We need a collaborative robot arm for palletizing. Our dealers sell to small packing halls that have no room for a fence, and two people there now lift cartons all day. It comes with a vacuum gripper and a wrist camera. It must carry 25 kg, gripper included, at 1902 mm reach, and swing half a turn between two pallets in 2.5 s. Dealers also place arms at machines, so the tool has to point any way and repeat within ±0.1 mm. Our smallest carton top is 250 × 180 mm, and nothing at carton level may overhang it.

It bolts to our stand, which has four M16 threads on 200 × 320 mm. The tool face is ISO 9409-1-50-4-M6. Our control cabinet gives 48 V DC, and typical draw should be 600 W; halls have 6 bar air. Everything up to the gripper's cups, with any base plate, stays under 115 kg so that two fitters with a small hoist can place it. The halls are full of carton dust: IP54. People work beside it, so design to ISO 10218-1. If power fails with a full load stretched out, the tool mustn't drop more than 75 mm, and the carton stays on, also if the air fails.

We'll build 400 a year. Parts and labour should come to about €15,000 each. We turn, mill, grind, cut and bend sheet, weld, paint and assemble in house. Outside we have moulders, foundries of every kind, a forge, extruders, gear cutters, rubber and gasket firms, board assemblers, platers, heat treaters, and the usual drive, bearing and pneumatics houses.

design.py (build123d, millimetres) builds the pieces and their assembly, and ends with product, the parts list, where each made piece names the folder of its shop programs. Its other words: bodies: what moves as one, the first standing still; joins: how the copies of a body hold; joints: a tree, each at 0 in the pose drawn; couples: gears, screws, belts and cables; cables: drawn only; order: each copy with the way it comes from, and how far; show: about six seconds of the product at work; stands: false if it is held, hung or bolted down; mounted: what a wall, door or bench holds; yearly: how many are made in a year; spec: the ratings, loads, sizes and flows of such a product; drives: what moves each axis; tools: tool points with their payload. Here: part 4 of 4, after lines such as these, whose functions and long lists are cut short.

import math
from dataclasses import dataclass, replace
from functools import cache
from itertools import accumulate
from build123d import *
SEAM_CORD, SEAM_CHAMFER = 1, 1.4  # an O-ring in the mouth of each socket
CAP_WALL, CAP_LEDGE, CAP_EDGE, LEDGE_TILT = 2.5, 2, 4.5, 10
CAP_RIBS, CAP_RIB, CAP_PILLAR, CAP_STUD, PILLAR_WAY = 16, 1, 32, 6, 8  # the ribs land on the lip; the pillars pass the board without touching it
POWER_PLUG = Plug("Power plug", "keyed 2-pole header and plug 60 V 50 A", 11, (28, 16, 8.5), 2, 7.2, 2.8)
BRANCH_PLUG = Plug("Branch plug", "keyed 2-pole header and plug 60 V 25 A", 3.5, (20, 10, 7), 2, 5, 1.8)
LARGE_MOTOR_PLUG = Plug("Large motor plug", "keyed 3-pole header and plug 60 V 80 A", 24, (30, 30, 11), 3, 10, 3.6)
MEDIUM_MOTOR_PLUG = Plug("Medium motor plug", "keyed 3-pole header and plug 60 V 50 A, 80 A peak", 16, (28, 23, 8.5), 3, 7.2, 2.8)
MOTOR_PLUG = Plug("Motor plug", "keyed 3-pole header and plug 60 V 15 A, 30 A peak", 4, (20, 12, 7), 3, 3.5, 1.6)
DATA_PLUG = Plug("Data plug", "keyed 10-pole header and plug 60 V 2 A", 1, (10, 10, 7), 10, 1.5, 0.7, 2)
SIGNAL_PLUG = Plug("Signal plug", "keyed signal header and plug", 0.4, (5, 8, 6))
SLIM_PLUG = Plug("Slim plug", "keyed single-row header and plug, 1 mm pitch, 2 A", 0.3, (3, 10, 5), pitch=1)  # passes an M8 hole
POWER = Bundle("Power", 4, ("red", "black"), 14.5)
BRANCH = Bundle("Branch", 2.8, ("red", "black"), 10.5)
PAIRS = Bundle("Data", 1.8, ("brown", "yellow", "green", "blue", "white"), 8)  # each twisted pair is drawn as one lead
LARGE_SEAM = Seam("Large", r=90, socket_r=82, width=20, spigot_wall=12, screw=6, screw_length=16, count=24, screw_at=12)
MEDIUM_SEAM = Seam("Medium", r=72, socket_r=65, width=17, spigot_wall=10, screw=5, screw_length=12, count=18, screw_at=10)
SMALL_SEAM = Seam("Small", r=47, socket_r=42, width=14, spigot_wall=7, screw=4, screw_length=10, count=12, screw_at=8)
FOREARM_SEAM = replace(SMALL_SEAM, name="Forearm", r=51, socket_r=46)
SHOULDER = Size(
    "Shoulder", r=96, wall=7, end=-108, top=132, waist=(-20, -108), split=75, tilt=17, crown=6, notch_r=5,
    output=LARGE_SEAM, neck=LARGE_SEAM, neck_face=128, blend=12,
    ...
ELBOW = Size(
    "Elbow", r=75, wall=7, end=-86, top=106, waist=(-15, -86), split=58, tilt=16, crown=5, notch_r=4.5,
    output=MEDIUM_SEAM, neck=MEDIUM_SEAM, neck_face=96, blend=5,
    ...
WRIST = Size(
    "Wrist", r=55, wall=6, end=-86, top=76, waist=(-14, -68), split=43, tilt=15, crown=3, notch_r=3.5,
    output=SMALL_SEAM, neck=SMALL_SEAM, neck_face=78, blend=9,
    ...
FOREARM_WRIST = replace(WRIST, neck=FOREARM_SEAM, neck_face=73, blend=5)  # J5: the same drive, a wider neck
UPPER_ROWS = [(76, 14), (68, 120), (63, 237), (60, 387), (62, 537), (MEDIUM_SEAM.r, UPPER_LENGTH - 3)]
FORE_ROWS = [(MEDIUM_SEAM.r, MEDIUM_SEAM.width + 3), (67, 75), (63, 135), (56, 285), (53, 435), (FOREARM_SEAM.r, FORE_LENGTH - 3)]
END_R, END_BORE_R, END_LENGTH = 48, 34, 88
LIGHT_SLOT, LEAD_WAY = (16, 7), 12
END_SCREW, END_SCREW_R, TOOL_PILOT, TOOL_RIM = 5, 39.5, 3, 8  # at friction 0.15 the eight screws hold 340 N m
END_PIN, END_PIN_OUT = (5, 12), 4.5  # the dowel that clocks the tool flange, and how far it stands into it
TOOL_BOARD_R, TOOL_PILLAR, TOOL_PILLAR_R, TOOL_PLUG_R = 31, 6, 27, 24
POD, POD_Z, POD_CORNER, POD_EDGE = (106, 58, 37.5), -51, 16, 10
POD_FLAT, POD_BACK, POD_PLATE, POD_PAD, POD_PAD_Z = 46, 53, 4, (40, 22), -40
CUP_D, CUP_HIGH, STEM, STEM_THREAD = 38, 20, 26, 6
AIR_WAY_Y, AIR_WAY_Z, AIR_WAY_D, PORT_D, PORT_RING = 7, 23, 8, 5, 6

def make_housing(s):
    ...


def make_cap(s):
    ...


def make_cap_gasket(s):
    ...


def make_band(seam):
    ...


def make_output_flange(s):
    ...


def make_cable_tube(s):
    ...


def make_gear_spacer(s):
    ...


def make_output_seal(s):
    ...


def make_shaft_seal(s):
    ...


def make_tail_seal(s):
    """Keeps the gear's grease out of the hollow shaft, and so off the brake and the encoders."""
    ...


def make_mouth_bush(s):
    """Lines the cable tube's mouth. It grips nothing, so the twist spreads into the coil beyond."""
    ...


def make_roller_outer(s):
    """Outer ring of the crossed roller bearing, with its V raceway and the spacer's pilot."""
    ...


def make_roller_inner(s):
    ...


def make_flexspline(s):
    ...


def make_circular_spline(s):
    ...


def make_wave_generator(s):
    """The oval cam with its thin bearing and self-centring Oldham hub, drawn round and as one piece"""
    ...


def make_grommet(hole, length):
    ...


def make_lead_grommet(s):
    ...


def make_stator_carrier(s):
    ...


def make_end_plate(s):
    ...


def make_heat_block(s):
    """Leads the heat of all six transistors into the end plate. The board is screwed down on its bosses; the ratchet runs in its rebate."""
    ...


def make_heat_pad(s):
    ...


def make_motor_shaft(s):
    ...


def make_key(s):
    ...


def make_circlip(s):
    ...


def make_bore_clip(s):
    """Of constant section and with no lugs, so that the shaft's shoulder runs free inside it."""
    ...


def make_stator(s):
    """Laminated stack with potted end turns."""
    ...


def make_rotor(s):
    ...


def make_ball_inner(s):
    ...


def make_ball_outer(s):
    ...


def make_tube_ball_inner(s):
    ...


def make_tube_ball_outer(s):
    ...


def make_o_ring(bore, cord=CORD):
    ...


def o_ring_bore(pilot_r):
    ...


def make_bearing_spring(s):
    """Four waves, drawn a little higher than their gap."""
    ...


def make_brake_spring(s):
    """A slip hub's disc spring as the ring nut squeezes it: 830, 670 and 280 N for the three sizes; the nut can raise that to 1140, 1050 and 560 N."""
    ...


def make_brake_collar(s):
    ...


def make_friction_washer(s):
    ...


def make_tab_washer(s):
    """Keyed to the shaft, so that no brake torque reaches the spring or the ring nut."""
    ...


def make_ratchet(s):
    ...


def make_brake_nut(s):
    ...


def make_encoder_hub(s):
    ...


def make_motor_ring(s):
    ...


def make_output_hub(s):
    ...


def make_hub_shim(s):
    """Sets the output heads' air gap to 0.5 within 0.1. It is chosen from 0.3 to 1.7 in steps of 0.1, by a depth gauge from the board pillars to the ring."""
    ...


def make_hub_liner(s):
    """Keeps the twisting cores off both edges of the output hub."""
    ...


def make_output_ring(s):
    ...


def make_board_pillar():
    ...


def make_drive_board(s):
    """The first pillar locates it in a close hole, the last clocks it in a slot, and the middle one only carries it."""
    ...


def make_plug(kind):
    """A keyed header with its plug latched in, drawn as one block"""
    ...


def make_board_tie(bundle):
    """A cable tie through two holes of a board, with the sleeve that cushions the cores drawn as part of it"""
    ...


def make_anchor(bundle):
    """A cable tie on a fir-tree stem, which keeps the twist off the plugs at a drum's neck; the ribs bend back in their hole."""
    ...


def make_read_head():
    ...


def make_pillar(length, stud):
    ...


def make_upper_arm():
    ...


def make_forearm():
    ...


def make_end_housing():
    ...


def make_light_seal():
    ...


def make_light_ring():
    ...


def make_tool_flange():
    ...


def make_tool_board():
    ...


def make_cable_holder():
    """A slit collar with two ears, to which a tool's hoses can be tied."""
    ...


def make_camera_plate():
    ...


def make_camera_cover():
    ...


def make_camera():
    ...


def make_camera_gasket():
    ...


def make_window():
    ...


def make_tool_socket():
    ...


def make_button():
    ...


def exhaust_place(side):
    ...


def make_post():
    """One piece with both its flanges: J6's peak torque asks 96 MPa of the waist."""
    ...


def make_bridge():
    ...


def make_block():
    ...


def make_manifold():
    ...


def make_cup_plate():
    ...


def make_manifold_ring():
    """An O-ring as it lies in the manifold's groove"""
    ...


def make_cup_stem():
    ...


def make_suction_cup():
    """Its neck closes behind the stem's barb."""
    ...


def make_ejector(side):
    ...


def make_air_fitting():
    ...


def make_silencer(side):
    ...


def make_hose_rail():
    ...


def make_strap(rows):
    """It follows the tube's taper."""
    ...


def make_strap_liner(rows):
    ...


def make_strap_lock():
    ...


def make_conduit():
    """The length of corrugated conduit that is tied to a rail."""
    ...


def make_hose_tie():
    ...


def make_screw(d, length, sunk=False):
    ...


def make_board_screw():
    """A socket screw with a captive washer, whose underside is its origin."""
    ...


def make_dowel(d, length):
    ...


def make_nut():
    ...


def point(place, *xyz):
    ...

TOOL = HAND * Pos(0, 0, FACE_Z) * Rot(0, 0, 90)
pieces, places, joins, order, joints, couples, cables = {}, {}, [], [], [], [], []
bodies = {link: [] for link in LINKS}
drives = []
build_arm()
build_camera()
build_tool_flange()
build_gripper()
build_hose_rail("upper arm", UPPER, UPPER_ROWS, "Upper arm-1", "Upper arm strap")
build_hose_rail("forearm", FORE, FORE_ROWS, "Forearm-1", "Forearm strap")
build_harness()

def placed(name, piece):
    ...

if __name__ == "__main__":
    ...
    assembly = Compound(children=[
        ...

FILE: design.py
        *placed("Shoulder cable bush", make_hub_liner(SHOULDER)),  # Shoulder cable bush
        *placed("Screw M10x50", make_screw(10, 50)),  # Screw M10x50
        *placed("Shoulder output encoder ring", make_output_ring(SHOULDER)),  # Shoulder output encoder ring
        *placed("Board pillar", make_board_pillar()),  # Board pillar
        *placed("Board screw", make_board_screw()),  # Board screw
        *placed("Shoulder heat block", make_heat_block(SHOULDER)),  # Shoulder heat block
        *placed("Screw M3x20", make_screw(3, 20)),  # Screw M3x20
        *placed("Shoulder thermal pad", make_heat_pad(SHOULDER)),  # Shoulder thermal pad
        *placed("Shoulder drive board", make_drive_board(SHOULDER)),  # Shoulder drive board
        *placed("Power plug", make_plug(POWER_PLUG)),  # Power plug
        *placed("Data plug", make_plug(DATA_PLUG)),  # Data plug
        *placed("Large motor plug", make_plug(LARGE_MOTOR_PLUG)),  # Large motor plug
        *placed("Signal plug", make_plug(SIGNAL_PLUG)),  # Signal plug
        *placed("Read head", make_read_head()),  # Read head
        *placed("Power cable tie", make_board_tie(POWER)),  # Power cable tie
        *placed("Power anchor", make_anchor(POWER)),  # Power anchor
        *placed("Data cable tie", make_board_tie(PAIRS)),  # Data cable tie
        *placed("Data anchor", make_anchor(PAIRS)),  # Data anchor
        *placed("Cap pillar", make_pillar(CAP_PILLAR, CAP_STUD)),  # Cap pillar
        *placed("Countersunk screw M6x16", make_screw(6, 16, sunk=True)),  # Countersunk screw M6x16
        *placed("Large grey band", make_band(LARGE_SEAM)),  # Large grey band
        *placed("Large seam O-ring", make_o_ring(2 * LARGE_SEAM.socket_r, SEAM_CORD)),  # Large seam O-ring
        *placed("Upper arm", make_upper_arm()),  # Upper arm
        *placed("Large black band", make_band(LARGE_SEAM)),  # Large black band
        *placed("Elbow housing", make_housing(ELBOW)),  # Elbow housing
        *placed("Elbow stator carrier", make_stator_carrier(ELBOW)),  # Elbow stator carrier
        *placed("Elbow carrier O-ring", make_o_ring(o_ring_bore(ELBOW.deck_bore_r))),  # Elbow carrier O-ring
        *placed("Elbow stator", make_stator(ELBOW)),  # Elbow stator
        *placed("Elbow lead grommet", make_lead_grommet(ELBOW)),  # Elbow lead grommet
        *placed("Elbow ball bearing outer ring", make_ball_outer(ELBOW)),  # Elbow ball bearing outer ring
        *placed("Elbow ball bearing inner ring", make_ball_inner(ELBOW)),  # Elbow ball bearing inner ring
        *placed("Elbow motor shaft", make_motor_shaft(ELBOW)),  # Elbow motor shaft
        *placed("Elbow rotor", make_rotor(ELBOW)),  # Elbow rotor
        *placed("Elbow shaft seal", make_shaft_seal(ELBOW)),  # Elbow shaft seal
        *placed("Elbow bearing wave washer", make_bearing_spring(ELBOW)),  # Elbow bearing wave washer
        *placed("Elbow end plate", make_end_plate(ELBOW)),  # Elbow end plate
        *placed("Elbow bore circlip", make_bore_clip(ELBOW)),  # Elbow bore circlip
        *placed("Elbow brake collar", make_brake_collar(ELBOW)),  # Elbow brake collar
        *placed("Elbow friction washer", make_friction_washer(ELBOW)),  # Elbow friction washer
        *placed("Elbow ratchet", make_ratchet(ELBOW)),  # Elbow ratchet
        *placed("Elbow tab washer", make_tab_washer(ELBOW)),  # Elbow tab washer
        *placed("Elbow brake disc spring", make_brake_spring(ELBOW)),  # Elbow brake disc spring
        *placed("Elbow brake nut", make_brake_nut(ELBOW)),  # Elbow brake nut
        *placed("Elbow encoder hub", make_encoder_hub(ELBOW)),  # Elbow encoder hub
        *placed("Elbow motor encoder ring", make_motor_ring(ELBOW)),  # Elbow motor encoder ring
        *placed("Screw M4x60", make_screw(4, 60)),  # Screw M4x60
        *placed("Elbow wave generator", make_wave_generator(ELBOW)),  # Elbow wave generator
        *placed("Elbow circlip", make_circlip(ELBOW)),  # Elbow circlip
        *placed("Elbow circular spline", make_circular_spline(ELBOW)),  # Elbow circular spline
        *placed("Elbow gear spacer", make_gear_spacer(ELBOW)),  # Elbow gear spacer
        *placed("Dowel 5x30", make_dowel(*ELBOW.gear_pin)),  # Dowel 5x30
        *placed("Elbow flexspline", make_flexspline(ELBOW)),  # Elbow flexspline
        *placed("Elbow tail seal", make_tail_seal(ELBOW)),  # Elbow tail seal
        *placed("Elbow roller bearing outer ring", make_roller_outer(ELBOW)),  # Elbow roller bearing outer ring
        *placed("Elbow roller bearing inner ring", make_roller_inner(ELBOW)),  # Elbow roller bearing inner ring
        *placed("Dowel 4x28", make_dowel(*ELBOW.output_pin)),  # Dowel 4x28
        *placed("Screw M6x75", make_screw(*ELBOW.gear_screws[:2])),  # Screw M6x75
        *placed("Elbow output seal", make_output_seal(ELBOW)),  # Elbow output seal
        *placed("Elbow output flange", make_output_flange(ELBOW)),  # Elbow output flange
        *placed("Elbow cable tube", make_cable_tube(ELBOW)),  # Elbow cable tube
        *placed("Elbow mouth bush", make_mouth_bush(ELBOW)),  # Elbow mouth bush
        *placed("Elbow encoder shim", make_hub_shim(ELBOW)),  # Elbow encoder shim
        *placed("Elbow tube bearing outer ring", make_tube_ball_outer(ELBOW)),  # Elbow tube bearing outer ring
        *placed("Elbow tube bearing inner ring", make_tube_ball_inner(ELBOW)),  # Elbow tube bearing inner ring
        *placed("Elbow output hub", make_output_hub(ELBOW)),  # Elbow output hub
        *placed("Elbow cable bush", make_hub_liner(ELBOW)),  # Elbow cable bush
        *placed("Screw M8x40", make_screw(8, 40)),  # Screw M8x40
        *placed("Elbow output encoder ring", make_output_ring(ELBOW)),  # Elbow output encoder ring
        *placed("Heat block", make_heat_block(ELBOW)),  # Heat block
        *placed("Thermal pad", make_heat_pad(ELBOW)),  # Thermal pad
        *placed("Elbow drive board", make_drive_board(ELBOW)),  # Elbow drive board
        *placed("Medium motor plug", make_plug(MEDIUM_MOTOR_PLUG)),  # Medium motor plug
        *placed("Branch plug", make_plug(BRANCH_PLUG)),  # Branch plug
        *placed("Branch cable tie", make_board_tie(BRANCH)),  # Branch cable tie
        *placed("Branch anchor", make_anchor(BRANCH)),  # Branch anchor
        *placed("Countersunk screw M5x12", make_screw(5, 12, sunk=True)),  # Countersunk screw M5x12
        *placed("Medium black band", make_band(MEDIUM_SEAM)),  # Medium black band
        *placed("Medium seam O-ring", make_o_ring(2 * MEDIUM_SEAM.socket_r, SEAM_CORD)),  # Medium seam O-ring
        *placed("Roll wave generator", make_wave_generator(ELBOW)),  # Roll wave generator
        *placed("Roll circular spline", make_circular_spline(ELBOW)),  # Roll circular spline
        *placed("Roll flexspline", make_flexspline(ELBOW)),  # Roll flexspline
        *placed("Medium grey band", make_band(MEDIUM_SEAM)),  # Medium grey band
        *placed("Forearm", make_forearm()),  # Forearm
        *placed("Forearm wrist housing", make_housing(FOREARM_WRIST)),  # Forearm wrist housing
        *placed("Wrist stator carrier", make_stator_carrier(WRIST)),  # Wrist stator carrier
        *placed("Wrist carrier O-ring", make_o_ring(o_ring_bore(WRIST.deck_bore_r))),  # Wrist carrier O-ring
        *placed("Wrist stator", make_stator(WRIST)),  # Wrist stator
        *placed("Wrist lead grommet", make_lead_grommet(WRIST)),  # Wrist lead grommet
        *placed("Wrist ball bearing outer ring", make_ball_outer(WRIST)),  # Wrist ball bearing outer ring
        *placed("Wrist ball bearing inner ring", make_ball_inner(WRIST)),  # Wrist ball bearing inner ring
        *placed("Wrist motor shaft", make_motor_shaft(WRIST)),  # Wrist motor shaft
        *placed("Wrist rotor", make_rotor(WRIST)),  # Wrist rotor
        *placed("Wrist shaft seal", make_shaft_seal(WRIST)),  # Wrist shaft seal
        *placed("Wrist bearing wave washer", make_bearing_spring(WRIST)),  # Wrist bearing wave washer
        *placed("Wrist end plate", make_end_plate(WRIST)),  # Wrist end plate
        *placed("Wrist bore circlip", make_bore_clip(WRIST)),  # Wrist bore circlip
        *placed("Wrist brake collar", make_brake_collar(WRIST)),  # Wrist brake collar
        *placed("Wrist friction washer", make_friction_washer(WRIST)),  # Wrist friction washer
        *placed("Wrist ratchet", make_ratchet(WRIST)),  # Wrist ratchet
        *placed("Wrist tab washer", make_tab_washer(WRIST)),  # Wrist tab washer
        *placed("Wrist brake disc spring", make_brake_spring(WRIST)),  # Wrist brake disc spring
        *placed("Wrist brake nut", make_brake_nut(WRIST)),  # Wrist brake nut
        *placed("Wrist encoder hub", make_encoder_hub(WRIST)),  # Wrist encoder hub
        *placed("Wrist motor encoder ring", make_motor_ring(WRIST)),  # Wrist motor encoder ring
        *placed("Key 2x2x6", make_key(WRIST)),  # Key 2x2x6
        *placed("Screw M3x55", make_screw(3, 55)),  # Screw M3x55
        *placed("Wrist wave generator", make_wave_generator(WRIST)),  # Wrist wave generator
        *placed("Wrist circlip", make_circlip(WRIST)),  # Wrist circlip
        *placed("Wrist circular spline", make_circular_spline(WRIST)),  # Wrist circular spline
        *placed("Wrist gear spacer", make_gear_spacer(WRIST)),  # Wrist gear spacer
        *placed("Dowel 4x20", make_dowel(*WRIST.gear_pin)),  # Dowel 4x20
        *placed("Wrist flexspline", make_flexspline(WRIST)),  # Wrist flexspline
        *placed("Wrist tail seal", make_tail_seal(WRIST)),  # Wrist tail seal
        *placed("Wrist roller bearing outer ring", make_roller_outer(WRIST)),  # Wrist roller bearing outer ring
        *placed("Wrist roller bearing inner ring", make_roller_inner(WRIST)),  # Wrist roller bearing inner ring
        *placed("Dowel 3x22", make_dowel(*WRIST.output_pin)),  # Dowel 3x22
        *placed("Screw M4x55", make_screw(*WRIST.gear_screws[:2])),  # Screw M4x55
        *placed("Wrist output seal", make_output_seal(WRIST)),  # Wrist output seal
        *placed("Wrist output flange", make_output_flange(WRIST)),  # Wrist output flange
        *placed("Wrist cable tube", make_cable_tube(WRIST)),  # Wrist cable tube
        *placed("Wrist mouth bush", make_mouth_bush(WRIST)),  # Wrist mouth bush
        *placed("Wrist encoder shim", make_hub_shim(WRIST)),  # Wrist encoder shim
        *placed("Wrist tube bearing outer ring", make_tube_ball_outer(WRIST)),  # Wrist tube bearing outer ring
        *placed("Wrist tube bearing inner ring", make_tube_ball_inner(WRIST)),  # Wrist tube bearing inner ring
        *placed("Wrist output hub", make_output_hub(WRIST)),  # Wrist output hub
        *placed("Wrist cable bush", make_hub_liner(WRIST)),  # Wrist cable bush
        *placed("Screw M5x30", make_screw(5, 30)),  # Screw M5x30
        *placed("Wrist output encoder ring", make_output_ring(WRIST)),  # Wrist output encoder ring
        *placed("Wrist drive board", make_drive_board(WRIST)),  # Wrist drive board
        *placed("Motor plug", make_plug(MOTOR_PLUG)),  # Motor plug
        *placed("Countersunk screw M4x10", make_screw(4, 10, sunk=True)),  # Countersunk screw M4x10
        *placed("Forearm band", make_band(FOREARM_SEAM)),  # Forearm band
        *placed("Forearm seam O-ring", make_o_ring(2 * FOREARM_SEAM.socket_r, SEAM_CORD)),  # Forearm seam O-ring
        *placed("Wrist housing", make_housing(WRIST)),  # Wrist housing
        *placed("Hand output flange", make_output_flange(WRIST)),  # Hand output flange
        *placed("Small grey band", make_band(SMALL_SEAM)),  # Small grey band
        *placed("Small seam O-ring", make_o_ring(2 * SMALL_SEAM.socket_r, SEAM_CORD)),  # Small seam O-ring
        *placed("End housing", make_end_housing()),  # End housing
        *placed("Cable holder", make_cable_holder()),  # Cable holder
        *placed("Screw M4x20", make_screw(4, 20)),  # Screw M4x20
        *placed("Nut M4", make_nut()),  # Nut M4
        *placed("Tool socket", make_tool_socket()),  # Tool socket
        *placed("Teach button", make_button()),  # Teach button
        *placed("Light ring", make_light_ring()),  # Light ring
        *placed("Light ring gasket", make_light_seal()),  # Light ring gasket
        *placed("Tool flange", make_tool_flange()),  # Tool flange
        *placed("Dowel 5x12", make_dowel(*END_PIN)),  # Dowel 5x12
        *placed("Screw M5x12", make_screw(END_SCREW, 12)),  # Screw M5x12
        *placed("Tool board pillar", make_pillar(TOOL_PILLAR, 6)),  # Tool board pillar
        *placed("Tool board", make_tool_board()),  # Tool board
        *placed("Slim plug", make_plug(SLIM_PLUG)),  # Slim plug
        *placed("Screw M3x6", make_screw(3, 6)),  # Screw M3x6
        *placed("Screw M3x8", make_screw(3, 8)),  # Screw M3x8
        *placed("Screw M4x12", make_screw(4, 12)),  # Screw M4x12
        *placed("Small light band", make_band(SMALL_SEAM)),  # Small light band
        *placed("Shoulder cap gasket", make_cap_gasket(SHOULDER)),  # Shoulder cap gasket
        *placed("Shoulder cap", make_cap(SHOULDER)),  # Shoulder cap
        *placed("Elbow cap gasket", make_cap_gasket(ELBOW)),  # Elbow cap gasket
        *placed("Elbow cap", make_cap(ELBOW)),  # Elbow cap
        *placed("Wrist cap gasket", make_cap_gasket(WRIST)),  # Wrist cap gasket
        *placed("Wrist cap", make_cap(WRIST)),  # Wrist cap
        *placed("Camera plate", make_camera_plate()),  # Camera plate
        *placed("Camera", make_camera()),  # Camera
        *placed("Countersunk screw M3x8", make_screw(3, 8, sunk=True)),  # Countersunk screw M3x8
        *placed("Cable bush", make_grommet(LEAD_WAY, POD_BACK + POD_PLATE - END_BORE_R)),  # Cable bush

        *placed("Camera pillar", make_pillar(POD[2] - CAP_WALL, 4)),  # Camera pillar
        *placed("Camera gasket", make_camera_gasket()),  # Camera gasket
        *placed("Camera cover", make_camera_cover()),  # Camera cover
        *placed("Camera window", make_window()),  # Camera window
        *placed("Manifold", make_manifold()),  # Manifold
        *placed("Manifold O-ring", make_manifold_ring()),  # Manifold O-ring
        *placed("Cup plate", make_cup_plate()),  # Cup plate
        *placed("Screw M4x16", make_screw(4, 16)),  # Screw M4x16
        *placed("Cup stem", make_cup_stem()),  # Cup stem
        *placed("Suction cup", make_suction_cup()),  # Suction cup
        *placed("Port O-ring", make_o_ring(PORT_RING)),  # Port O-ring
        *placed("Rear ejector", make_ejector(1)),  # Rear ejector
        *placed("Rear ejector silencer", make_silencer(1)),  # Rear ejector silencer
        *placed("Front ejector", make_ejector(-1)),  # Front ejector
        *placed("Front ejector silencer", make_silencer(-1)),  # Front ejector silencer
        *placed("Air fitting", make_air_fitting()),  # Air fitting
        *placed("Screw M4x40", make_screw(4, 40)),  # Screw M4x40
        *placed("Gripper block", make_block()),  # Gripper block
        *placed("Post", make_post()),  # Post
        *placed("Gripper bridge", make_bridge()),  # Gripper bridge
        *placed("Screw M5x45", make_screw(5, 45)),  # Screw M5x45
        *placed("Tool dowel", make_dowel(6, 14)),  # Tool dowel
        *placed("Screw M6x20", make_screw(6, 20)),  # Screw M6x20
        *placed("Hose rail", make_hose_rail()),  # Hose rail
        *placed("Upper arm strap", make_strap(UPPER_ROWS)),  # Upper arm strap
        *placed("Upper arm strap liner", make_strap_liner(UPPER_ROWS)),  # Upper arm strap liner
        *placed("Upper arm strap lock", make_strap_lock()),  # Upper arm strap lock
        *placed("Hose tie", make_hose_tie()),  # Hose tie
        *placed("Conduit", make_conduit()),  # Conduit
        *placed("Forearm strap", make_strap(FORE_ROWS)),  # Forearm strap
        *placed("Forearm strap liner", make_strap_liner(FORE_ROWS)),  # Forearm strap liner
        *placed("Forearm strap lock", make_strap_lock()),  # Forearm strap lock
    ])

product = {
    "name": "Six-axis palletizing cobot, 25 kg, with wrist camera and vacuum gripper",
    "yearly": 400,
    "pieces": pieces,
    "bodies": bodies,
    "joins": joins,
    "joints": joints,
    "couples": couples,
    # Rated torques are the motor's times the ratio at 80%; ranges are the controller's, and a link may meet the floor or the tool first.
    "drives": drives,
    # By estimate, rated torque lets the payload's centre lie 90 mm beyond the flange in any pose: the shoulder's spare 25 N m over 280 N, the gripper counted twice.
    # This stays open until the parts are weighed and the brakes chosen. A carton on the cups lies further out: it is carried hanging, and held level on peak torque only.
    "tools": [{"on": "Tool flange-1", "at": point(TOOL, 0, 0, 0), "payload_kg": 25}],
    # Mains, earth, the rails' fuses, the safety relay, its two contactors and the braking resistor are in the control box, which is left out.
    # Drive rail: 48 V, 13 A typical, limited and fused at 50 A, from the base connector board to board. It runs as two loose fine-strand PTFE cores,
    #   red and black, of 6 mm2 up to J4, and behind a 25 A fuse on J4's board of 2.5 mm2 to J5 and J6. The controller shares 2.4 kW among the axes.
    # Control wiring: five loose twisted pairs from the base connector over every board to the tool board. Brown is the auxiliary rail (48 V, fused at 2 A,
    #   never cut by a stop) with its own return, yellow the two stop channels (48 V, 0.5 A), green the joint bus, blue and white the camera's.
    #   From the auxiliary rail each drive board makes 3.3 V 0.2 A twice, and the tool board 24 V 2 A and 3.3 V: logic, encoders and gripper stay alive.
    # Through a joint nothing grips the cores: they are tied on the board before it and on the end plate after it, and the hollow shaft and the coil share the twist.
    # Motors: the three half bridges of each joint's own board, by three orange leads. Rated and peak phase currents:
    #   J1 and J2 50 and 77 A on 6 mm2, J3 and J4 36 and 73 A on 4 mm2, J5 and J6 14 and 23 A on 1.5 mm2.
    # Brakes: fed by stop channel A, by the blue and brown leads, through two switches in series, the controller's and that of channel B and the monitor.
    #   One joint after another, each coil pulls in on the full 48 V for 0.1 s; the controller's switch then holds it at half duty.
    #   Without current the pin rises into the ratchet; its rod frees the joint by hand.
    # Encoders: four read heads soldered under each board, with no cable. Controller and monitor each read one of the motor's and one of the output's.
    # Monitor: a second microcontroller on each drive board, with its own supply, clock, current shunts and amplifiers, and bus transceiver. It checks position, speed
    #   and torque against the controller's; either of the two alone stops the motor and sets the brake.
    # Camera, teach buttons and tool socket: grey leads to the tool board. Ejector valves and vacuum sensors: the black leads from the tool socket.
    # Air: 6 bar through the white tube inside the conduit to the rear ejector, and on to the front one.
    # Stop button: on the control box's hand unit, stop category 1. The motors brake the arm; after 1 s at most the relay drops both stop channels,
    #   either of which alone takes away every gate supply and brake current, and the contactors open the drive rail. The braking resistor stays on the arm's side.
    # Safety scanner: packed with the arm and left out here. Through the control box it lowers the speed limit that controller and monitor hold.
    "cables": cables,
    "order": order,
    "show": [{"move": {"J2": 8, "J3": 8, "J5": -16}, "seconds": 0.8},
             {"move": {"J1": -180, "J6": 90}, "seconds": 2},
             {"move": {"J2": -8, "J3": -22, "J5": 30}, "seconds": 0.9},
             {"move": {"J2": 10, "J3": 10, "J4": 45, "J5": 10}, "seconds": 0.9},
             {"move": {"J1": 0, "J4": 0, "J5": -20, "J6": -270}, "seconds": 2},
             {"move": {"J2": 0, "J3": 0, "J5": 0, "J6": 0}, "seconds": 1.3}],
    "stands": False,
    "mounted": ["Mounting plate-1"],
    "spec": {"grams": 100900, "volts": 48, "watts": 600, "ip": 54, "mates": [["Tool flange-1", "PCD 50"]],
             "loads": [{"on": "Cup plate-1", "newtons": 210, "way": pull} for pull in ([0, 0, -1], [1, 0, 0])],  # the payload less the gripper
             # The air is drawn by 0.8 bar of vacuum, not pushed
             "flows": [{"of": "air", "bar": 0.8, "in": point(places["Cup stem"][0], 0, 0, -STEM), "out": point(places["Rear ejector"][0] * exhaust_place(1), 0, 0, -14), "bore": 2.5}]},
}
